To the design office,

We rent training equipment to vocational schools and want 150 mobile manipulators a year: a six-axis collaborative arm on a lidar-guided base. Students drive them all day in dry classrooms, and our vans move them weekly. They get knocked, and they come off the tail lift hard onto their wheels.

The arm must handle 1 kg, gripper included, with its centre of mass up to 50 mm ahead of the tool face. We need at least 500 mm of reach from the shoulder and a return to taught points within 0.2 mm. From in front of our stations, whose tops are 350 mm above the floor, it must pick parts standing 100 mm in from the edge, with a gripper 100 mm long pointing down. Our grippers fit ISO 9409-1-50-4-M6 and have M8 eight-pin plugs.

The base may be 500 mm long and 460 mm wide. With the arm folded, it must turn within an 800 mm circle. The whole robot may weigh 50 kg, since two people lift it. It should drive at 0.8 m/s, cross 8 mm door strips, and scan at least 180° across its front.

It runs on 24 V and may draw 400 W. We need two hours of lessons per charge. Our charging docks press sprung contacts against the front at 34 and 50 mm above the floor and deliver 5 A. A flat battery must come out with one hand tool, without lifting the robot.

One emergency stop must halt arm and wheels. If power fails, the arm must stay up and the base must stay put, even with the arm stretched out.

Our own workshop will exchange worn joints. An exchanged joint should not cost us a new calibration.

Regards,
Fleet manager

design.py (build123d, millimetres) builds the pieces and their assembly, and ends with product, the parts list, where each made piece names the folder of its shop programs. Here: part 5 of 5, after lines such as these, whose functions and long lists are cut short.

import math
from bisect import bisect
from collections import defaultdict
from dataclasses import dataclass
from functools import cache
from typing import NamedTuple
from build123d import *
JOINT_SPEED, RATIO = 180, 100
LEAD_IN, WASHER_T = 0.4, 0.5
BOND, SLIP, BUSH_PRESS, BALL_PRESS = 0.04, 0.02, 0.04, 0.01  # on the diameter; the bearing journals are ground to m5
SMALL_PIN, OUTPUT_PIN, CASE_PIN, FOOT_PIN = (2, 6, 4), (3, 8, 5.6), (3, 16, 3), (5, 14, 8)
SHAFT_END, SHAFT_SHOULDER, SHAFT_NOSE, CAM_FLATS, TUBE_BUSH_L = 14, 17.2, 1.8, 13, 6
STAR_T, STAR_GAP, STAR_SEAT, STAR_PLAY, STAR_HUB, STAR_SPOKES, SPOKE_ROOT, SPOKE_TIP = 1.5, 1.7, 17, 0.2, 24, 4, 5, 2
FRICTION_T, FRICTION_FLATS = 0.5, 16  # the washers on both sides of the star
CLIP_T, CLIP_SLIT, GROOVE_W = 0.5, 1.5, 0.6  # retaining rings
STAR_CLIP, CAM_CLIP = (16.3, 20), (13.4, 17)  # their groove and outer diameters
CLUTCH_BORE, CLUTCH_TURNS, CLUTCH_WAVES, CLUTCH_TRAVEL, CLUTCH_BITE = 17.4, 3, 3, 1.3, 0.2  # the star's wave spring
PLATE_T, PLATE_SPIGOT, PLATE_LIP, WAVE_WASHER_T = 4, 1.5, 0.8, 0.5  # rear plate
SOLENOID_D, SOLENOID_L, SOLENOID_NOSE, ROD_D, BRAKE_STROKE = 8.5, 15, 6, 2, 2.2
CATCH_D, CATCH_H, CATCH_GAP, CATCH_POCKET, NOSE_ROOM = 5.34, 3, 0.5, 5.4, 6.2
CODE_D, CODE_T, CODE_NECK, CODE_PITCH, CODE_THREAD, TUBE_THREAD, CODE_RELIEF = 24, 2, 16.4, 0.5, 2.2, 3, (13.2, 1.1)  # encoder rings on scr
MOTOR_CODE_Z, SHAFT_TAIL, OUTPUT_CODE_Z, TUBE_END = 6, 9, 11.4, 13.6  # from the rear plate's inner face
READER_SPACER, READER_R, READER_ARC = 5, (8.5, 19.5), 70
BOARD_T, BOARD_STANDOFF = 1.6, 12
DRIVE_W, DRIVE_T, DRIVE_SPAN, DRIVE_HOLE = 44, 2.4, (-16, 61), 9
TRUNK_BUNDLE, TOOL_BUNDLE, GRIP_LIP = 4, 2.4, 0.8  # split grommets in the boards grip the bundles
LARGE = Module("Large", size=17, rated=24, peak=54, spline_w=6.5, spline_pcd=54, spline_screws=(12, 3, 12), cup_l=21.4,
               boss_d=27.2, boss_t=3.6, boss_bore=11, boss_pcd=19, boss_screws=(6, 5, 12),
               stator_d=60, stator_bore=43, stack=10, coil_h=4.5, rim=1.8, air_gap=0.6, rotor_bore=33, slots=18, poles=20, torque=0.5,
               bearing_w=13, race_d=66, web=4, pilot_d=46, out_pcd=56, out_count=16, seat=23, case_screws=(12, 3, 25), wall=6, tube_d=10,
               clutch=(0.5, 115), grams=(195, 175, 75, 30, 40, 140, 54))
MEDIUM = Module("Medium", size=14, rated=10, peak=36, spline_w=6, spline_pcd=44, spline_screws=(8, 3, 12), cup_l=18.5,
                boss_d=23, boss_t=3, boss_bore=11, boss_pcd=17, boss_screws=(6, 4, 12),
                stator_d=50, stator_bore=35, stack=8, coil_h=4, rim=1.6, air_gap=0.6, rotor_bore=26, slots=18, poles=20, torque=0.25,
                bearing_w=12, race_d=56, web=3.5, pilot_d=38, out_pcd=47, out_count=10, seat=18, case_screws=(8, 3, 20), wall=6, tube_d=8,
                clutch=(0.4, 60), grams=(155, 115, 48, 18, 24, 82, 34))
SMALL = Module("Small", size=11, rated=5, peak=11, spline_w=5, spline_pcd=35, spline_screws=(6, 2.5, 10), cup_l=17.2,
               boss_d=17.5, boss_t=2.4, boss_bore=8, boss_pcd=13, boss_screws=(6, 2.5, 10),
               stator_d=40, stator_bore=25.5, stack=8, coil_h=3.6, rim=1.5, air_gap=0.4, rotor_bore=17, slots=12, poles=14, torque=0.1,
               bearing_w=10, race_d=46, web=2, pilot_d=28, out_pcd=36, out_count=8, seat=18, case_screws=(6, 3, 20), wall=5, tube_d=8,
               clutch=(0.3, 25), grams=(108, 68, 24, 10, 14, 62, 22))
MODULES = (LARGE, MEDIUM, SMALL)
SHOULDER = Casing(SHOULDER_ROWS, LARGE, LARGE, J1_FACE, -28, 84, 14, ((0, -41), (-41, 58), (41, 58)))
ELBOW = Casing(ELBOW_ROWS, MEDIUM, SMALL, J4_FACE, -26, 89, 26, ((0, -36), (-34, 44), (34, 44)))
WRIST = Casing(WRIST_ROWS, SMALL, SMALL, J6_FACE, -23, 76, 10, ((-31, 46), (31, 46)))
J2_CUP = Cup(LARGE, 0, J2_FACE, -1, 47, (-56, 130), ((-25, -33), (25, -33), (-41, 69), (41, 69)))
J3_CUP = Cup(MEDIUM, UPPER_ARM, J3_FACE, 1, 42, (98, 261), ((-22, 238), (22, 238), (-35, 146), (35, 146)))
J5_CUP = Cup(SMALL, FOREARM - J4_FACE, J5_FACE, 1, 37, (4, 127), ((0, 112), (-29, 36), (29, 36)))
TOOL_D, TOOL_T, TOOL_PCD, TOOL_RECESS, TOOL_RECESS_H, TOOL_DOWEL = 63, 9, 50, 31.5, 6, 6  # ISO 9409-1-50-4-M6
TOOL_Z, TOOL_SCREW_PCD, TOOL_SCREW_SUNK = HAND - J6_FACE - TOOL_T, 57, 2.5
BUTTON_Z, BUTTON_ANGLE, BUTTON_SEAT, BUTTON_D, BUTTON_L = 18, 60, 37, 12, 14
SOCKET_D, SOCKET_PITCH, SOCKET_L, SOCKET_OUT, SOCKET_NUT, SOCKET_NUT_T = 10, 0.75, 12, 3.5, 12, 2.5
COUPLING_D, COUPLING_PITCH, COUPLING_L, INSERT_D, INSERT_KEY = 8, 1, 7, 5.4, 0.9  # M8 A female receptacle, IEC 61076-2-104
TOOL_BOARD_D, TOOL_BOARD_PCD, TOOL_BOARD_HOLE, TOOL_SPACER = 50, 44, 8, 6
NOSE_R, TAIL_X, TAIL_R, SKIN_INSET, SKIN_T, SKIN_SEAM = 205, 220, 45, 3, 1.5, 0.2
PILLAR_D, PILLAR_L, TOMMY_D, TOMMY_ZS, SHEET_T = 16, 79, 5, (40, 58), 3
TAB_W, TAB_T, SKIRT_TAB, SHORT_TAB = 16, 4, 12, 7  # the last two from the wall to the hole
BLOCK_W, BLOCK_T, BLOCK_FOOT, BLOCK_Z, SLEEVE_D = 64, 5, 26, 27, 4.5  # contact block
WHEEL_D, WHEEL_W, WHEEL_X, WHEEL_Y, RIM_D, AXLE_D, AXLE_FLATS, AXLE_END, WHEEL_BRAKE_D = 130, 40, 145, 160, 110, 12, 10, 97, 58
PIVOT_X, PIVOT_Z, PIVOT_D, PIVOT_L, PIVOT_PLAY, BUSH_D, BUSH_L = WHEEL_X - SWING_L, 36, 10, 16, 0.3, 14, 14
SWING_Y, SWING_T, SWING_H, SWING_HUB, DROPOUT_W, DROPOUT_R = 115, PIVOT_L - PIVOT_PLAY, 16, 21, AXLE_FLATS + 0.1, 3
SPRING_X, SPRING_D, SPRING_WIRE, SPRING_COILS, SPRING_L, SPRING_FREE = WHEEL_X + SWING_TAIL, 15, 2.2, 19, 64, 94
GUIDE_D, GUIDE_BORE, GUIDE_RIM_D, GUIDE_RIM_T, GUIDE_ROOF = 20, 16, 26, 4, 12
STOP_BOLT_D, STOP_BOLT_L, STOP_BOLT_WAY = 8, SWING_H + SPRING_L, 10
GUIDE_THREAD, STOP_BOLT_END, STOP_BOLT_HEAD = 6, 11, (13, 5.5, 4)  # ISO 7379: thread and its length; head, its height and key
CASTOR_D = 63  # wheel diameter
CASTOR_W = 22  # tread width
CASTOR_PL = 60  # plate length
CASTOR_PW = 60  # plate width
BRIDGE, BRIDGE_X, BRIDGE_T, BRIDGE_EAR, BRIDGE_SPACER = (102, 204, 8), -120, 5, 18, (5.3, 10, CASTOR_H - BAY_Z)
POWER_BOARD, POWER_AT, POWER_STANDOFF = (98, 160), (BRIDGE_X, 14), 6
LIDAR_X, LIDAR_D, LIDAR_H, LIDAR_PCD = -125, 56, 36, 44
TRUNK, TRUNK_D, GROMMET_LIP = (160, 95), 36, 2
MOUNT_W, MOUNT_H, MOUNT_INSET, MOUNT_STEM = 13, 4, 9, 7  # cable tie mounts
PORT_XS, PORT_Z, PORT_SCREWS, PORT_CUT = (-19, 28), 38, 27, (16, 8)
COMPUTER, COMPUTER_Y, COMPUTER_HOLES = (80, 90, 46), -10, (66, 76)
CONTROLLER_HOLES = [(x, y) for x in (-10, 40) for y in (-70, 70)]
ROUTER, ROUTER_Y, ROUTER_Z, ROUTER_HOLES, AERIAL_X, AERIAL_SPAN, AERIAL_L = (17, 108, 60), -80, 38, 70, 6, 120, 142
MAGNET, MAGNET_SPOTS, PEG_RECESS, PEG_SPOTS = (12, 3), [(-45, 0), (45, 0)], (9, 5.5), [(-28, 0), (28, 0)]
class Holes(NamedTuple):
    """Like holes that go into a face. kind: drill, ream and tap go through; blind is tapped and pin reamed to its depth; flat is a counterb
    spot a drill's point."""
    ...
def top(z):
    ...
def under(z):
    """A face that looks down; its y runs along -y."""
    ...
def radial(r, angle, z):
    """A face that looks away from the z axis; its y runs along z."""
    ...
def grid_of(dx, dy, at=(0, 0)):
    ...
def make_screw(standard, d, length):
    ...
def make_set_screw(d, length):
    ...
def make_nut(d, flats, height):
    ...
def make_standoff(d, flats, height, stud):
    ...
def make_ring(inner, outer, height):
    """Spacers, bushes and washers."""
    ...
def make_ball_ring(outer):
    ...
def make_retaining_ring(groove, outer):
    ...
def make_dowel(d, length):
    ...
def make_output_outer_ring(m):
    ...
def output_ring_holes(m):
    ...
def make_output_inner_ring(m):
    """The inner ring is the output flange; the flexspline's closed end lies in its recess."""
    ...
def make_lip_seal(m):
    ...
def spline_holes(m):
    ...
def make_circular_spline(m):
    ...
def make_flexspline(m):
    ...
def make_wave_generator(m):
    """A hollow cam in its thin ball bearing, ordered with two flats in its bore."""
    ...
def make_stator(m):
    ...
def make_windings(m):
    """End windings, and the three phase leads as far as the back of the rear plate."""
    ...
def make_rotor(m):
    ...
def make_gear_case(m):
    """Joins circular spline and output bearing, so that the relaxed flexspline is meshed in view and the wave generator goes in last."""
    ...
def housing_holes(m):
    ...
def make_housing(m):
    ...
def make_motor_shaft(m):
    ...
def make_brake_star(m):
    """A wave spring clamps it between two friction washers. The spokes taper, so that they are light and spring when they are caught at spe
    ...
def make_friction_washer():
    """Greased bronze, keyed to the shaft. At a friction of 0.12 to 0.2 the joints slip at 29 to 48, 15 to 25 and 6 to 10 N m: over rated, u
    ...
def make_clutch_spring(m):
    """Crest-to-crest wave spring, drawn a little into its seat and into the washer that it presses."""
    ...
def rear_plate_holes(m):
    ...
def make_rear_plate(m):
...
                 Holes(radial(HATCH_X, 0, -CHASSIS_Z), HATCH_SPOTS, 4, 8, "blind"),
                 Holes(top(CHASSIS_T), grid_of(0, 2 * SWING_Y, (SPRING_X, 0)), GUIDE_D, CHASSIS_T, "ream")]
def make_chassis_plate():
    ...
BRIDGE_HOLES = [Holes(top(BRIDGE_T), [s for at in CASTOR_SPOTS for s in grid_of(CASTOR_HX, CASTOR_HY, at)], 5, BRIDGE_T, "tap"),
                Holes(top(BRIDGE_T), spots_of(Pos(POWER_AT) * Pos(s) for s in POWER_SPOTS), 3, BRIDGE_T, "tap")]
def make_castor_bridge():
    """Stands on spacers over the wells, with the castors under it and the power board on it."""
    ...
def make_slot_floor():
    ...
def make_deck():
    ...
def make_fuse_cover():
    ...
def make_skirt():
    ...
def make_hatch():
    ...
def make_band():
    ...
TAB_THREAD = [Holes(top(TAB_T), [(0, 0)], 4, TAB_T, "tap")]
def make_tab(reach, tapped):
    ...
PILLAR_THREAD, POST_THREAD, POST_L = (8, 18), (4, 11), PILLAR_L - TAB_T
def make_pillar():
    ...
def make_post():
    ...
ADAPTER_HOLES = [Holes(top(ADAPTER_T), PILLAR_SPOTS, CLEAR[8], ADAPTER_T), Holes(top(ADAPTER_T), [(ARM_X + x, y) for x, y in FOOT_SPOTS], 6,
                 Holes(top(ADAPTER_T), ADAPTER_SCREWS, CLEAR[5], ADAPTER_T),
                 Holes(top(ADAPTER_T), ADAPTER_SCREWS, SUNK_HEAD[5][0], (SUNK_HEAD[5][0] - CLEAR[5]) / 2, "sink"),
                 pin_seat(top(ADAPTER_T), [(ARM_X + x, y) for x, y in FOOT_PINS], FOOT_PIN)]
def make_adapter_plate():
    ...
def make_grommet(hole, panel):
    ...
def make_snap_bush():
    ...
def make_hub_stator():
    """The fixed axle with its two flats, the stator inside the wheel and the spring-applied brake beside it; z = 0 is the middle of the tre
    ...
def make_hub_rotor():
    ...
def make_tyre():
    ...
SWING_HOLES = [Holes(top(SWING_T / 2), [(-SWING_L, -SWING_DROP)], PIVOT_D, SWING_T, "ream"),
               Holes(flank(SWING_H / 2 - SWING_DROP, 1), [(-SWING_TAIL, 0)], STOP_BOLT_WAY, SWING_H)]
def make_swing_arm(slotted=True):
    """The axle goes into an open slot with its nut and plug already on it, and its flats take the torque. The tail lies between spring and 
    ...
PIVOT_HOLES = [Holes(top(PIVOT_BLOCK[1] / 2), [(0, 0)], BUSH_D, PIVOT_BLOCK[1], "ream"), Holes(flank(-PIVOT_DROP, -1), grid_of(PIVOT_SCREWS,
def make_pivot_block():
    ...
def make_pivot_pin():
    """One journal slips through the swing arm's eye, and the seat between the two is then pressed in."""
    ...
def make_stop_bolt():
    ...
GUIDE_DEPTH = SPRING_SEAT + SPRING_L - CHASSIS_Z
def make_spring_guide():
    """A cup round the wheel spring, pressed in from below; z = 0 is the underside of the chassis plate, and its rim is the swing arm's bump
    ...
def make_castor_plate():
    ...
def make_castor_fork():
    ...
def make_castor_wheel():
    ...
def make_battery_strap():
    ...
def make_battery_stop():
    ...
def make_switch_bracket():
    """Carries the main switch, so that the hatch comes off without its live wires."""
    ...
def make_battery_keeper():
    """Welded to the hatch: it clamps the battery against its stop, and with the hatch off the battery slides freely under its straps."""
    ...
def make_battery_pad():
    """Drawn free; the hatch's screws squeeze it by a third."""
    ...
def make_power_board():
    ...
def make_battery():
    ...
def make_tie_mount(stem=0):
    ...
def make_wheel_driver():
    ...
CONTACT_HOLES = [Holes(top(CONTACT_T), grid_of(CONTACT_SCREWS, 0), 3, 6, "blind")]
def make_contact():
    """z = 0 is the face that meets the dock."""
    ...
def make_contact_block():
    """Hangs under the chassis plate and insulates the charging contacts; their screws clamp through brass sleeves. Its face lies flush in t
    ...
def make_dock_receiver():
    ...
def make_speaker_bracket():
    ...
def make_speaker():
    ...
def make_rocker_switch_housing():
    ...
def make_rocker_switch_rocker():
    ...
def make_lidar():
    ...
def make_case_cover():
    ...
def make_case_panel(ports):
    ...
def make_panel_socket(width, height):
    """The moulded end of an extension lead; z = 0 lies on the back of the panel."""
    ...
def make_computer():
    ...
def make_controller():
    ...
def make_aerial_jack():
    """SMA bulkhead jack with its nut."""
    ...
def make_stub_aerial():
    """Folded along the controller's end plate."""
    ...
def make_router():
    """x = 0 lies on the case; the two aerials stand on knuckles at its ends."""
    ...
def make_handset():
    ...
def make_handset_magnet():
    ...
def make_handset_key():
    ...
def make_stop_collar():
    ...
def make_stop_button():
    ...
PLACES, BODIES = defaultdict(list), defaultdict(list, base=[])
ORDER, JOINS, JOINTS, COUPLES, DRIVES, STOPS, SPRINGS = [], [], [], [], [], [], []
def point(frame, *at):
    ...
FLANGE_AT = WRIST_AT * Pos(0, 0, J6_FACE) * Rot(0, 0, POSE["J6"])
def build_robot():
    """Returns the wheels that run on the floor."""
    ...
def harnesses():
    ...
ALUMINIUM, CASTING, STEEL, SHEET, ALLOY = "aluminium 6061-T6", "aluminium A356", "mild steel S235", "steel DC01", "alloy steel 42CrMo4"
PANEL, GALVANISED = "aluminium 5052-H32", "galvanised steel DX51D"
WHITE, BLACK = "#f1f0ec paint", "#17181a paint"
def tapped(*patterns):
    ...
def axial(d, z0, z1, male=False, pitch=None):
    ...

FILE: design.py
def parts_list():
    pieces = {}

    def made(name, material, finish, threads=()):
        pieces[name] = {"folder": name.lower().replace(" ", "_"), "material": material, "finish": finish, **({"threads": threads} if threads else {})}

    def bought(name, sold_as, material, finish, grams, threads=(), **more):
        pieces[name] = {"bought": sold_as, "material": material, "finish": finish, "grams": grams, **({"threads": threads} if threads else {}), **more}

    for m in MODULES:
        bearing = f"crossed roller output bearing {m.boss_bore} x {m.flange_d} x {m.bearing_w}, bolted, with lip seal"
        reducer = f"strain wave reducer, cup component set {m.size} with hollow wave generator, {RATIO} to 1, {m.rated} N m"
        motor = f"frameless torque motor {m.stator_d} x {m.stack}, bore {m.rotor_bore}, {m.torque} N m, 24 V"
        outer, inner, ring, cup, cam, stator, rotor = m.grams
        (strip, force), fitted = m.clutch, m.star_z - FRICTION_T - m.rotor_end
        made(f"{m.name} module housing", ALUMINIUM, "aluminium", tapped(*housing_holes(m)))
        made(f"{m.name} rear plate", ALUMINIUM, "aluminium", tapped(*rear_plate_holes(m)))
        made(f"{m.name} gear case", ALUMINIUM, "aluminium")
        made(f"{m.name} motor shaft", ALLOY, "steel", axial(SHAFT_END, m.shaft_end, m.shaft_end - CODE_THREAD, True, CODE_PITCH))
        made(f"{m.name} cable tube", ALLOY, "steel", axial(m.tube_d, m.plate_z + TUBE_END, m.plate_z + TUBE_END - TUBE_THREAD, True, CODE_PITCH))
        made(f"{m.name} brake star", "spring steel", "steel")
        bought(f"{m.name} clutch spring", f"wave spring {CLUTCH_BORE} x {STAR_HUB}, free height {fitted + CLUTCH_TRAVEL:.1f}, {force} N at {fitted:.1f}",
               "spring steel", "steel", round(5 * strip, 1), flexible=True)
        bought(f"{m.name} output bearing outer ring", bearing, "bearing steel", "ground steel", outer)
        bought(f"{m.name} output bearing inner ring", bearing, "bearing steel", "ground steel", inner, tapped(*output_ring_holes(m)))
        bought(f"{m.name} lip seal", bearing, "rubber NBR", "black rubber", 1)
        bought(f"{m.name} circular spline", reducer, "cast iron", "grey steel", ring, tapped(spline_holes(m)))
        bought(f"{m.name} flexspline", reducer, "alloy steel", "bright steel", cup)
        bought(f"{m.name} wave generator", reducer, "bearing steel", "bright steel", cam)
        bought(f"{m.name} stator", motor, "laminated silicon steel", "steel", stator / 2)
        bought(f"{m.name} windings", motor, "copper, potted", "copper", stator / 2)
        bought(f"{m.name} rotor", motor, "steel ring with neodymium magnets", "nickel", rotor)
    solenoid, encoder = f"tubular push solenoid 24 V 2 W, {SOLENOID_D} x {SOLENOID_L}, with return spring", "dual absolute magnetic encoder, 19 bit, with non-volatile turn counter, 3.3 V"
    bought("Ball bearing inner ring", "ball bearing 6702-2RS C3, 15 x 21 x 4", "bearing steel", "ground steel", 1.4)
    bought("Ball bearing outer ring", "ball bearing 6702-2RS C3, 15 x 21 x 4", "bearing steel", "ground steel", 2)
    bought("Wave washer", "bearing preload wave washer 18.2 x 20.8 x 0.25, free height 1.2, 15 N at 0.5", "spring steel", "steel", 0.16, flexible=True)
    for name, d in (("Retaining ring", STAR_SEAT), ("Cam retaining ring", SHAFT_END)):
        bought(name, f"plain retaining ring for shaft {d}, {CLIP_T} thick", "spring steel", "steel", 0.4, flexible=True)
    made("Bearing cap", "stainless steel 304", "stainless steel")
    made("Friction washer", "phosphor bronze", "bronze")
    for d in (LARGE.tube_d, SMALL.tube_d):
        bought(f"Tube bush {d}", f"polymer plain bearing {d} x {d + 1} x {TUBE_BUSH_L}", "acetal (POM)", "#d8c36a plastic", 0.15)
        bought(f"Output encoder ring {d}", f"encoder magnet ring {CODE_D} on a hub M{d} x {CODE_PITCH}", "ferrite on steel", "blackened steel", 6,
               axial(d, TUBE_END - 2.5, TUBE_END, pitch=CODE_PITCH))
    bought("Brake solenoid", solenoid, "steel", "zinc steel", 7, axial(SOLENOID_NOSE, 0, 0.4 - PLATE_T, True, 0.5))
    bought("Brake plunger", solenoid, "steel", "steel", 1.4, axial(ROD_D, CATCH_Z + CATCH_H + 0.5, CATCH_Z, True))
    made("Brake catch", ALLOY, "steel", axial(ROD_D, CATCH_H, 0))
    bought("Encoder reader", encoder, "FR4", "green plastic", 2)
    bought("Motor encoder ring", f"encoder magnet ring {CODE_D} on a hub M{SHAFT_END} x {CODE_PITCH}", "ferrite on steel", "blackened steel", 5,
           axial(SHAFT_END, SHAFT_TAIL - CODE_THREAD, SHAFT_TAIL, pitch=CODE_PITCH))

    for name, c in (("Shoulder", SHOULDER), ("Elbow", ELBOW), ("Wrist", WRIST)):
        made(f"{name} shell", CASTING, WHITE, tapped(*casing_holes(c)))
    made("Upper arm shell", CASTING, WHITE, tapped(*cup_holes(J2_CUP), *cup_holes(J3_CUP)))
    made("Forearm shell", CASTING, WHITE, tapped(*cup_holes(J5_CUP), *FOREARM_HOLES))
    for name in ("Shoulder", "Elbow", "Wrist", "Upper arm lower", "Upper arm upper", "Forearm side", "Forearm upper"):
        made(f"{name} lid", "PA12", WHITE)
    made("Foot", ALUMINIUM, WHITE, tapped(*FOOT_HOLES))
    made("Lamp ring", "acrylic", "#77736e plastic")
    made("Flange carrier", ALUMINIUM, "grey anodised aluminium", tapped(*CARRIER_HOLES))
    made("Tool flange", ALUMINIUM, "aluminium", tapped(*TOOL_HOLES))
    for name in ("Drive", "Ring light", "Tool", "Power"):
        made(f"{name} board", "FR4", "green plastic")
    button, socket = "panel push button 12 mm, momentary, short body, 2 A", "circular connector M8 A, female receptacle, 8 pins, body M10 x 0.75 with lock nut, 30 V, 1.5 A"
    bought("Button body", button, "aluminium", "black anodised aluminium", 4, axial(BUTTON_D, 0, -BUTTON_L, True, 0.75))  # screwed in, without its nut
    bought("Button cap", button, "aluminium", "aluminium", 0.8)
    bought("Tool socket", socket, "brass", "nickel", 6,
           axial(SOCKET_D, SOCKET_OUT, -SOCKET_L, True, SOCKET_PITCH) + axial(COUPLING_D, SOCKET_OUT, SOCKET_OUT - COUPLING_L, pitch=COUPLING_PITCH))
    bought("Tool socket nut", socket, "brass", "nickel", 1, axial(SOCKET_D, 0, SOCKET_NUT_T, pitch=SOCKET_PITCH))
    bought("Cable gland", "cable gland M12 x 1.5 for 4 to 7 mm cable", "PA6", "black plastic", 4, axial(12, 0, -8, True, 1.5))
    bought("Drive board grommet", f"split rubber grommet {TRUNK_BUNDLE} x {DRIVE_HOLE} x {DRIVE_T}", "rubber", "black rubber", 0.3, flexible=True)
    bought("Tool board grommet", f"split rubber grommet {TOOL_BUNDLE} x {TOOL_BOARD_HOLE} x {BOARD_T}", "rubber", "black rubber", 0.2, flexible=True)

    made("Chassis plate", STEEL, BLACK, tapped(*CHASSIS_HOLES))
    made("Castor bridge", STEEL, BLACK, tapped(*BRIDGE_HOLES))
    made("Slot floor", STEEL, BLACK)
    made("Deck", STEEL, BLACK)
    for name in ("Skirt", "Hatch", "Battery keeper", "Fuse cover", "Band", "Case cover"):
        made(name, SHEET, WHITE)
    made("Skirt tab", STEEL, WHITE, tapped(*TAB_THREAD))
    made("Case tab", STEEL, WHITE, tapped(*TAB_THREAD))
    made("Band tab", STEEL, WHITE)
    made("Port panel", PANEL, BLACK)
    made("End panel", PANEL, BLACK)
    for name, (d, depth), length in (("Pillar", PILLAR_THREAD, PILLAR_L), ("Slot post", POST_THREAD, POST_L)):
        made(name, "stainless steel 303", "stainless steel", axial(d, 0, depth) + axial(d, length, length - depth))
    made("Adapter plate", ALUMINIUM, "aluminium", tapped(*ADAPTER_HOLES))
    made("Swing arm", ALUMINIUM, "aluminium", tapped(*SWING_HOLES))
    made("Pivot block", ALUMINIUM, "aluminium", tapped(*PIVOT_HOLES))
    made("Pivot pin", ALLOY, "ground steel")
    made("Spring guide", "stainless steel 303", "stainless steel", axial(GUIDE_THREAD, GUIDE_DEPTH, GUIDE_DEPTH + GUIDE_ROOF))
    made("Wheel spring", "spring steel", "steel")
    made("Battery strap", GALVANISED, "zinc steel")
    made("Battery stop", GALVANISED, "zinc steel")
    made("Switch bracket", GALVANISED, "zinc steel")
    made("Speaker bracket", GALVANISED, "zinc steel")
    made("Charging contact", "brass C360", "brass", tapped(*CONTACT_HOLES))
    made("Contact block", "PA12", "white plastic")

    hub = "hub servo motor 130 x 40, 24 V 100 W, 5 N m, with encoder and spring-applied brake 4 N m, 7 W"
    castor = f"swivel castor, top plate {CASTOR_PL} x {CASTOR_PW}, {CASTOR_D} x {CASTOR_W} rubber, crowned, 50 kg"
    controller, handset = "compact robot controller 24 V, 180 x 128 x 47", "control handset with six keys, two-channel emergency stop and mounting recesses"
    bought("Hub motor stator", hub, "steel", "steel", 1600, axial(AXLE_D, WHEEL_Y - AXLE_END, WHEEL_Y - SWING_Y + SWING_T / 2 - 1, True))
    bought("Hub motor rim", hub, "aluminium", "aluminium", 800)
    bought("Hub motor tyre", hub, "rubber", "black rubber", 180)
    bought("Castor plate", castor, "zinc steel", "zinc steel", 86)
    bought("Castor fork", castor, "zinc steel", "zinc steel", 98)
    bought("Castor wheel", castor, "rubber", "grey", 57)
    bought("Pivot bush", "sintered bronze bush 10 x 14 x 14", "sintered bronze", "bronze", 7)
    bought("Stop bolt", f"shoulder screw {STOP_BOLT_D} x {STOP_BOLT_L}, M{GUIDE_THREAD}", "alloy steel", "blackened steel", 39,
           axial(GUIDE_THREAD, -STOP_BOLT_L, -STOP_BOLT_L - STOP_BOLT_END, True))
    bought("Battery", "lithium-ion pack 24 V 20 Ah with protection board, fuse, thermistor and handle", "lithium cells", "#2a5db0 plastic", 3200)
    bought("Battery pad", "self-adhesive foam tape 15 x 3", "foam", "black rubber", 0.3)
    bought("Wheel driver", "two-channel hub servo driver 24 V, 2 x 10 A, with brake outputs and inertial sensor", "aluminium", "black anodised aluminium", 330)
    bought("Dock receiver", "infrared docking receiver 5 V", "ABS", "black plastic", 10)
    bought("Speaker", "voice loudspeaker, square frame 40, 8 ohm, 3 W, with leads", "steel", "black paint", 35)
    switch = "rectangular rocker switch 31 x 25, cut-out 28.5 x 22, 2-pole, 20 A at 24 V DC per pole"
    bought("Main switch", switch, "PA66", "black plastic", 10.9)
    bought("Main switch rocker", switch, "PC", "black plastic", 3.6)
    bought("Lidar", "360 degree lidar 5 V 2 W with USB lead", "PC", "black plastic", 130,
           tapped(Holes(under(0), [(x - LIDAR_X, y) for x, y in LIDAR_SPOTS], 3, 7, "tap")))
    bought("Trunk grommet", "rubber grommet 32 x 36 x 3", "rubber", "black rubber", 4, flexible=True)
    bought("Case grommet", "rubber grommet 32 x 36 x 1.5", "rubber", "black rubber", 3.5, flexible=True)
    bought("Tie mount", "self-adhesive cable tie mount 13 x 13", "ABS", "black plastic", 0.3)
    bought("Push-in tie mount", f"barbed cable tie mount for a {TOMMY_D} mm hole", "PA6", "black plastic", 0.5)
    bought("Lead bush", "nylon snap bush 19 x 22 for 8 mm panel", "PA6", "black plastic", 1.4)
    bought("Computer", "fanless navigation computer 12 V 15 W", "aluminium", "black anodised aluminium", 350, tapped(Holes(under(0), grid_of(*COMPUTER_HOLES), 3, 7, "tap")))
    bought("Router", "wireless router 12 V 5 W with two aerials", "ABS", "white plastic", 120, tapped(Holes(radial(0, 180, 0), grid_of(ROUTER_HOLES, 0), 3, 8, "tap")))
    bought("Arm controller", controller, "aluminium", "#a9aaa8 paint", 1100, tapped(Holes(under(0), CONTROLLER_HOLES, 4, 8, "tap")))
    bought("Controller aerial", controller, "ABS", "black plastic", 8)
    bought("Aerial jack", controller, "brass", "brass", 2)
    for name in ("USB", "HDMI"):
        bought(f"{name} socket", f"{name} panel extension lead", "PVC", "grey plastic", 12, tapped(Holes(top(0), grid_of(PORT_SCREWS, 0), 3, 6, "tap")))
    bought("Handset", handset, "ABS", "black plastic", 130)
    bought("Handset key", handset, "ABS", "#b4b4b2 plastic", 1)
    bought("Stop collar", handset, "ABS", "#e6c229 plastic", 6)
    bought("Stop button", handset, "ABS", "#b8232b plastic", 14)

    bought("Standoff M2.5x12", "hexagon standoff M2.5 x 12, male-female", "brass", "brass", 1.4, axial(2.5, 0, -3.5, True) + axial(2.5, BOARD_STANDOFF, BOARD_STANDOFF - 6))
    bought("Standoff M3x6", "hexagon standoff M3 x 6, male-female", "brass", "brass", 1.3, axial(3, 0, -5, True) + axial(3, POWER_STANDOFF, 1))
    bought("Bridge spacer", "spacer sleeve {} x {} x {}".format(*BRIDGE_SPACER), "steel", "zinc steel", 7)
    bought("Spacer 6", "spacer sleeve 2.2 x 4 x 6", "brass", "brass", 0.5)
    bought("Spacer 5", "spacer sleeve 2.2 x 4 x 5", "brass", "brass", 0.4)
    bought("Contact sleeve", "spacer sleeve 3.2 x 4.5 x 5", "brass", "brass", 0.3)
    bought("Nylon washer M2", "insulating washer 2.2 x 5 x 0.5", "PA6", "white plastic", 0.01)
    bought("Weld nut M4", "hexagon weld nut M4, 9 across flats", "mild steel", WHITE, 1.2, axial(4, 0, 3.5))
    pieces |= {"Axle nut": {"bought": "ISO4035 M12"}, "Nut M3": {"bought": "ISO4032 M3"}, "Nut M5": {"bought": "ISO4032 M5"}, "Washer M3": {"bought": "ISO7089 M3"},
               "Stud M8x30": {"bought": "ISO4026 M8x30"}, "Handset magnet": {"bought": "MAGNET {}x{}".format(*MAGNET)}}
    for prefix, standard, finish in (("Screw ", "ISO4762", "blackened steel"), ("Button screw ", "ISO7380", "stainless steel"), ("Sunk screw ", "ISO10642", "blackened steel"),
                                     ("Dowel ", "ISO2338", "ground steel")):
        pieces |= {name: {"bought": f"{standard} {name.removeprefix(prefix)}", "finish": finish} for name in PLACES if name.startswith(prefix)}
    return pieces


def copies(piece, shape):
    return [place * shape for place in PLACES[piece]]


if __name__ == "__main__":
    wheels = build_robot()
    assembly = Compound(children=[
        *copies("Foot", make_foot()),  # Foot
        *copies("Lamp ring", make_lamp_ring()),  # Lamp ring
        *copies("Ring light board", make_light_board()),  # Ring light board
        *copies("Cable gland", make_gland()),  # Cable gland
        *copies("Shoulder shell", make_casing(SHOULDER)),  # Shoulder shell
        *copies("Shoulder lid", make_casing_lid(SHOULDER)),  # Shoulder lid
        *copies("Elbow shell", make_casing(ELBOW)),  # Elbow shell
        *copies("Elbow lid", make_casing_lid(ELBOW)),  # Elbow lid
        *copies("Wrist shell", make_casing(WRIST)),  # Wrist shell
        *copies("Wrist lid", make_casing_lid(WRIST)),  # Wrist lid
        *copies("Upper arm shell", make_upper_arm()),  # Upper arm shell
        *copies("Upper arm lower lid", make_link_lid(UPPER_LINK, J2_CUP)),  # Upper arm lower lid
        *copies("Upper arm upper lid", make_link_lid(UPPER_LINK, J3_CUP)),  # Upper arm upper lid
        *copies("Forearm shell", make_forearm()),  # Forearm shell
        *copies("Forearm side lid", make_link_lid(FORE_LINK, J5_CUP)),  # Forearm side lid
        *copies("Forearm upper lid", make_forearm_cap()),  # Forearm upper lid
        *copies("Drive board", make_drive_board()),  # Drive board
        *copies("Flange carrier", make_flange_carrier()),  # Flange carrier
        *copies("Tool flange", make_tool_flange()),  # Tool flange
        *copies("Tool board", make_tool_board()),  # Tool board
        *copies("Drive board grommet", make_grip_grommet(DRIVE_HOLE, DRIVE_T, TRUNK_BUNDLE)),  # Drive board grommet
        *copies("Tool board grommet", make_grip_grommet(TOOL_BOARD_HOLE, BOARD_T, TOOL_BUNDLE)),  # Tool board grommet
        *copies("Button body", make_button_body()),  # Button body
        *copies("Button cap", make_button_cap()),  # Button cap
        *copies("Tool socket", make_tool_socket()),  # Tool socket
        *copies("Tool socket nut", make_nut(SOCKET_D, SOCKET_NUT, SOCKET_NUT_T)),  # Tool socket nut
        *copies("Large module housing", make_housing(LARGE)),  # Large module housing
        *copies("Large output bearing outer ring", make_output_outer_ring(LARGE)),  # Large output bearing outer ring
        *copies("Large output bearing inner ring", make_output_inner_ring(LARGE)),  # Large output bearing inner ring
        *copies("Large lip seal", make_lip_seal(LARGE)),  # Large lip seal
        *copies("Large circular spline", make_circular_spline(LARGE)),  # Large circular spline
        *copies("Large flexspline", make_flexspline(LARGE)),  # Large flexspline
        *copies("Large wave generator", make_wave_generator(LARGE)),  # Large wave generator
        *copies("Large gear case", make_gear_case(LARGE)),  # Large gear case
        *copies("Large cable tube", make_cable_tube(LARGE)),  # Large cable tube
        *copies("Large stator", make_stator(LARGE)),  # Large stator
        *copies("Large windings", make_windings(LARGE)),  # Large windings
        *copies("Large rotor", make_rotor(LARGE)),  # Large rotor
        *copies("Large motor shaft", make_motor_shaft(LARGE)),  # Large motor shaft
        *copies("Large brake star", make_brake_star(LARGE)),  # Large brake star
        *copies("Large clutch spring", make_clutch_spring(LARGE)),  # Large clutch spring
        *copies("Large rear plate", make_rear_plate(LARGE)),  # Large rear plate
        *copies("Medium module housing", make_housing(MEDIUM)),  # Medium module housing
        *copies("Medium output bearing outer ring", make_output_outer_ring(MEDIUM)),  # Medium output bearing outer ring
        *copies("Medium output bearing inner ring", make_output_inner_ring(MEDIUM)),  # Medium output bearing inner ring
        *copies("Medium lip seal", make_lip_seal(MEDIUM)),  # Medium lip seal
        *copies("Medium circular spline", make_circular_spline(MEDIUM)),  # Medium circular spline
        *copies("Medium flexspline", make_flexspline(MEDIUM)),  # Medium flexspline
        *copies("Medium wave generator", make_wave_generator(MEDIUM)),  # Medium wave generator
        *copies("Medium gear case", make_gear_case(MEDIUM)),  # Medium gear case
        *copies("Medium cable tube", make_cable_tube(MEDIUM)),  # Medium cable tube
        *copies("Medium stator", make_stator(MEDIUM)),  # Medium stator
        *copies("Medium windings", make_windings(MEDIUM)),  # Medium windings
        *copies("Medium rotor", make_rotor(MEDIUM)),  # Medium rotor
        *copies("Medium motor shaft", make_motor_shaft(MEDIUM)),  # Medium motor shaft
        *copies("Medium brake star", make_brake_star(MEDIUM)),  # Medium brake star

        *copies("Medium clutch spring", make_clutch_spring(MEDIUM)),  # Medium clutch spring
        *copies("Medium rear plate", make_rear_plate(MEDIUM)),  # Medium rear plate
        *copies("Small module housing", make_housing(SMALL)),  # Small module housing
        *copies("Small output bearing outer ring", make_output_outer_ring(SMALL)),  # Small output bearing outer ring
        *copies("Small output bearing inner ring", make_output_inner_ring(SMALL)),  # Small output bearing inner ring
        *copies("Small lip seal", make_lip_seal(SMALL)),  # Small lip seal
        *copies("Small circular spline", make_circular_spline(SMALL)),  # Small circular spline
        *copies("Small flexspline", make_flexspline(SMALL)),  # Small flexspline
        *copies("Small wave generator", make_wave_generator(SMALL)),  # Small wave generator
        *copies("Small gear case", make_gear_case(SMALL)),  # Small gear case
        *copies("Small cable tube", make_cable_tube(SMALL)),  # Small cable tube
        *copies("Small stator", make_stator(SMALL)),  # Small stator
        *copies("Small windings", make_windings(SMALL)),  # Small windings
        *copies("Small rotor", make_rotor(SMALL)),  # Small rotor
        *copies("Small motor shaft", make_motor_shaft(SMALL)),  # Small motor shaft
        *copies("Small brake star", make_brake_star(SMALL)),  # Small brake star
        *copies("Small clutch spring", make_clutch_spring(SMALL)),  # Small clutch spring
        *copies("Small rear plate", make_rear_plate(SMALL)),  # Small rear plate
        *copies("Ball bearing inner ring", make_ball_ring(False)),  # Ball bearing inner ring
        *copies("Ball bearing outer ring", make_ball_ring(True)),  # Ball bearing outer ring
        *copies("Bearing cap", make_bearing_cap()),  # Bearing cap
        *copies("Wave washer", make_ring(18.2, 20.8, WAVE_WASHER_T)),  # Wave washer
        *copies("Retaining ring", make_retaining_ring(*STAR_CLIP)),  # Retaining ring
        *copies("Cam retaining ring", make_retaining_ring(*CAM_CLIP)),  # Cam retaining ring
        *copies("Friction washer", make_friction_washer()),  # Friction washer
        *copies("Tube bush 10", make_tube_bush(LARGE)),  # Tube bush 10
        *copies("Tube bush 8", make_tube_bush(SMALL)),  # Tube bush 8
        *copies("Brake solenoid", make_solenoid()),  # Brake solenoid
        *copies("Brake plunger", make_plunger()),  # Brake plunger
        *copies("Brake catch", make_brake_catch()),  # Brake catch
        *copies("Encoder reader", make_encoder_reader()),  # Encoder reader
        *copies("Motor encoder ring", make_motor_code_ring()),  # Motor encoder ring
        *copies("Output encoder ring 10", make_output_code_ring(LARGE)),  # Output encoder ring 10
        *copies("Output encoder ring 8", make_output_code_ring(SMALL)),  # Output encoder ring 8
        *copies("Chassis plate", make_chassis_plate()),  # Chassis plate
        *copies("Slot floor", make_slot_floor()),  # Slot floor
        *copies("Deck", make_deck()),  # Deck
        *copies("Skirt", make_skirt()),  # Skirt
        *copies("Hatch", make_hatch()),  # Hatch
        *copies("Battery keeper", make_battery_keeper()),  # Battery keeper
        *copies("Fuse cover", make_fuse_cover()),  # Fuse cover
        *copies("Band", make_band()),  # Band
        *copies("Skirt tab", make_tab(SKIRT_TAB, True)),  # Skirt tab
        *copies("Band tab", make_tab(SHORT_TAB, False)),  # Band tab
        *copies("Case tab", make_tab(SHORT_TAB, True)),  # Case tab
        *copies("Pillar", make_pillar()),  # Pillar
        *copies("Slot post", make_post()),  # Slot post
        *copies("Adapter plate", make_adapter_plate()),  # Adapter plate
        *copies("Trunk grommet", make_grommet(TRUNK_D, SHEET_T)),  # Trunk grommet
        *copies("Lead bush", make_snap_bush()),  # Lead bush
        *copies("Hub motor stator", make_hub_stator()),  # Hub motor stator
        *copies("Hub motor rim", make_hub_rotor()),  # Hub motor rim
        *copies("Hub motor tyre", make_tyre()),  # Hub motor tyre
        *copies("Axle nut", make_nut(AXLE_D, 18, 6)),  # Axle nut
        *copies("Swing arm", make_swing_arm()),  # Swing arm
        *copies("Pivot pin", make_pivot_pin()),  # Pivot pin
        *copies("Pivot bush", make_ring(PIVOT_D + BUSH_PRESS, BUSH_D + BUSH_PRESS, BUSH_L)),  # Pivot bush
        *copies("Pivot block", make_pivot_block()),  # Pivot block
        *copies("Stop bolt", make_stop_bolt()),  # Stop bolt
        *copies("Wheel spring", make_ring(SPRING_D - 2 * SPRING_WIRE, SPRING_D, SPRING_L)),  # Wheel spring
        *copies("Spring guide", make_spring_guide()),  # Spring guide
        *copies("Castor bridge", make_castor_bridge()),  # Castor bridge
        *copies("Bridge spacer", make_ring(*BRIDGE_SPACER)),  # Bridge spacer
        *copies("Castor plate", make_castor_plate()),  # Castor plate
        *copies("Castor fork", make_castor_fork()),  # Castor fork
        *copies("Castor wheel", make_castor_wheel()),  # Castor wheel
        *copies("Battery", make_battery()),  # Battery
        *copies("Battery pad", make_battery_pad()),  # Battery pad
        *copies("Battery strap", make_battery_strap()),  # Battery strap
        *copies("Power board", make_power_board()),  # Power board
        *copies("Wheel driver", make_wheel_driver()),  # Wheel driver
        *copies("Charging contact", make_contact()),  # Charging contact
        *copies("Contact block", make_contact_block()),  # Contact block
        *copies("Contact sleeve", make_ring(3.2, SLEEVE_D, BLOCK_T)),  # Contact sleeve
        *copies("Dock receiver", make_dock_receiver()),  # Dock receiver
        *copies("Speaker bracket", make_speaker_bracket()),  # Speaker bracket
        *copies("Speaker", make_speaker()),  # Speaker
        *copies("Main switch", make_rocker_switch_housing()),  # Main switch
        *copies("Main switch rocker", make_rocker_switch_rocker()),  # Main switch rocker
        *copies("Lidar", make_lidar()),  # Lidar
        *copies("Case cover", make_case_cover()),  # Case cover
        *copies("Port panel", make_case_panel(PORT_XS)),  # Port panel
        *copies("End panel", make_case_panel(())),  # End panel
        *copies("USB socket", make_panel_socket(12.5, 5.1)),  # USB socket
        *copies("HDMI socket", make_panel_socket(14, 4.6)),  # HDMI socket
        *copies("Computer", make_computer()),  # Computer
        *copies("Router", make_router()),  # Router
        *copies("Arm controller", make_controller()),  # Arm controller
        *copies("Controller aerial", make_stub_aerial()),  # Controller aerial
        *copies("Aerial jack", make_aerial_jack()),  # Aerial jack
        *copies("Handset", make_handset()),  # Handset
        *copies("Handset key", make_handset_key()),  # Handset key
        *copies("Handset magnet", make_handset_magnet()),  # Handset magnet
        *copies("Stop collar", make_stop_collar()),  # Stop collar
        *copies("Stop button", make_stop_button()),  # Stop button
        *copies("Standoff M2.5x12", make_standoff(2.5, 4, BOARD_STANDOFF, 3.5)),  # Standoff M2.5x12
        *copies("Standoff M3x6", make_standoff(3, 5.5, POWER_STANDOFF, 5)),  # Standoff M3x6
        *copies("Spacer 6", make_ring(2.2, 4, TOOL_SPACER)),  # Spacer 6
        *copies("Spacer 5", make_ring(2.2, 4, READER_SPACER)),  # Spacer 5
        *copies("Nylon washer M2", make_ring(2.2, 5, WASHER_T)),  # Nylon washer M2
        *copies("Stud M8x30", make_set_screw(8, 30)),  # Stud M8x30
        *copies("Tie mount", make_tie_mount()),  # Tie mount
        *copies("Push-in tie mount", make_tie_mount(MOUNT_STEM)),  # Push-in tie mount
        *copies("Case grommet", make_grommet(TRUNK_D, SKIN_T)),  # Case grommet
        *copies("Battery stop", make_battery_stop()),  # Battery stop
        *copies("Switch bracket", make_switch_bracket()),  # Switch bracket
        *copies("Nut M3", make_nut(3, 5.5, 2.4)),  # Nut M3
        *copies("Weld nut M4", make_nut(4, 9, 3.5)),  # Weld nut M4
        *copies("Nut M5", make_nut(5, 8, 4.7)),  # Nut M5
        *copies("Washer M3", make_ring(3.2, 7, WASHER_T)),  # Washer M3
        *copies("Dowel 2x6", make_dowel(*SMALL_PIN[:2])),  # Dowel 2x6
        *copies("Dowel 3x8", make_dowel(*OUTPUT_PIN[:2])),  # Dowel 3x8
        *copies("Dowel 3x16", make_dowel(*CASE_PIN[:2])),  # Dowel 3x16
        *copies("Dowel 5x14", make_dowel(*FOOT_PIN[:2])),  # Dowel 5x14
        *copies("Screw M2x5", make_screw("ISO4762", 2, 5)),  # Screw M2x5
        *copies("Screw M2x6", make_screw("ISO4762", 2, 6)),  # Screw M2x6
        *copies("Screw M2x10", make_screw("ISO4762", 2, 10)),  # Screw M2x10
        *copies("Screw M2x12", make_screw("ISO4762", 2, 12)),  # Screw M2x12
        *copies("Screw M2.5x6", make_screw("ISO4762", 2.5, 6)),  # Screw M2.5x6
        *copies("Screw M2.5x8", make_screw("ISO4762", 2.5, 8)),  # Screw M2.5x8
        *copies("Screw M2.5x10", make_screw("ISO4762", 2.5, 10)),  # Screw M2.5x10
        *copies("Screw M3x6", make_screw("ISO4762", 3, 6)),  # Screw M3x6
        *copies("Screw M3x10", make_screw("ISO4762", 3, 10)),  # Screw M3x10
        *copies("Screw M3x12", make_screw("ISO4762", 3, 12)),  # Screw M3x12
        *copies("Screw M3x16", make_screw("ISO4762", 3, 16)),  # Screw M3x16
        *copies("Screw M3x20", make_screw("ISO4762", 3, 20)),  # Screw M3x20
        *copies("Screw M3x25", make_screw("ISO4762", 3, 25)),  # Screw M3x25
        *copies("Screw M4x12", make_screw("ISO4762", 4, 12)),  # Screw M4x12
        *copies("Screw M5x8", make_screw("ISO4762", 5, 8)),  # Screw M5x8
        *copies("Screw M5x12", make_screw("ISO4762", 5, 12)),  # Screw M5x12
        *copies("Screw M6x12", make_screw("ISO4762", 6, 12)),  # Screw M6x12
        *copies("Screw M6x20", make_screw("ISO4762", 6, 20)),  # Screw M6x20
        *copies("Screw M8x20", make_screw("ISO4762", 8, 20)),  # Screw M8x20
        *copies("Screw M8x30", make_screw("ISO4762", 8, 30)),  # Screw M8x30
        *copies("Button screw M3x8", make_screw("ISO7380", 3, 8)),  # Button screw M3x8
        *copies("Button screw M4x8", make_screw("ISO7380", 4, 8)),  # Button screw M4x8
        *copies("Button screw M4x12", make_screw("ISO7380", 4, 12)),  # Button screw M4x12
        *copies("Button screw M5x30", make_screw("ISO7380", 5, 30)),  # Button screw M5x30
        *copies("Sunk screw M5x20", make_screw("ISO10642", 5, 20)),  # Sunk screw M5x20
    ])
    product = {
        "name": "Mobile manipulator: six-axis cobot on a lidar-guided base",
        "yearly": 150,
        "pieces": parts_list(),
        "bodies": dict(BODIES),
        "joins": JOINS,
        "joints": JOINTS,
        "stops": STOPS,
        "couples": COUPLES,
        "springs": SPRINGS,
        "drives": DRIVES,
        "tools": [{"on": "Tool flange-1", "at": point(FLANGE_AT, 0, 0, TOOL_Z + TOOL_T), "payload_kg": 1}],
        "rolls": {"along": [-1, 0, 0], "wheels": wheels},
        "harnesses": harnesses(),
        "order": ORDER,
        "show": [{"move": {"roll": 300}, "seconds": 1.5},
                 {"move": {"J2": -90, "J3": 30, "J5": 9, "J6": 90}, "seconds": 1.5},
                 {"move": {"J1": 90, "J2": -60, "J3": 20, "J4": 60, "J5": 30, "J6": -90}, "seconds": 1.5},
                 {"move": {"J1": 60, "J2": -130, "J3": 70, "J4": 0, "J5": 9, "J6": 0}, "seconds": 1.5},
                 {"move": {"J1": 0, "J2": 0, "J3": 0, "J5": 0}, "seconds": 1.5}],
        "spec": {"grams": 45000, "volts": 24, "watts": 400},  # estimate: arm 9.4 kg, deck equipment 5 kg, chassis and battery 30 kg
    }
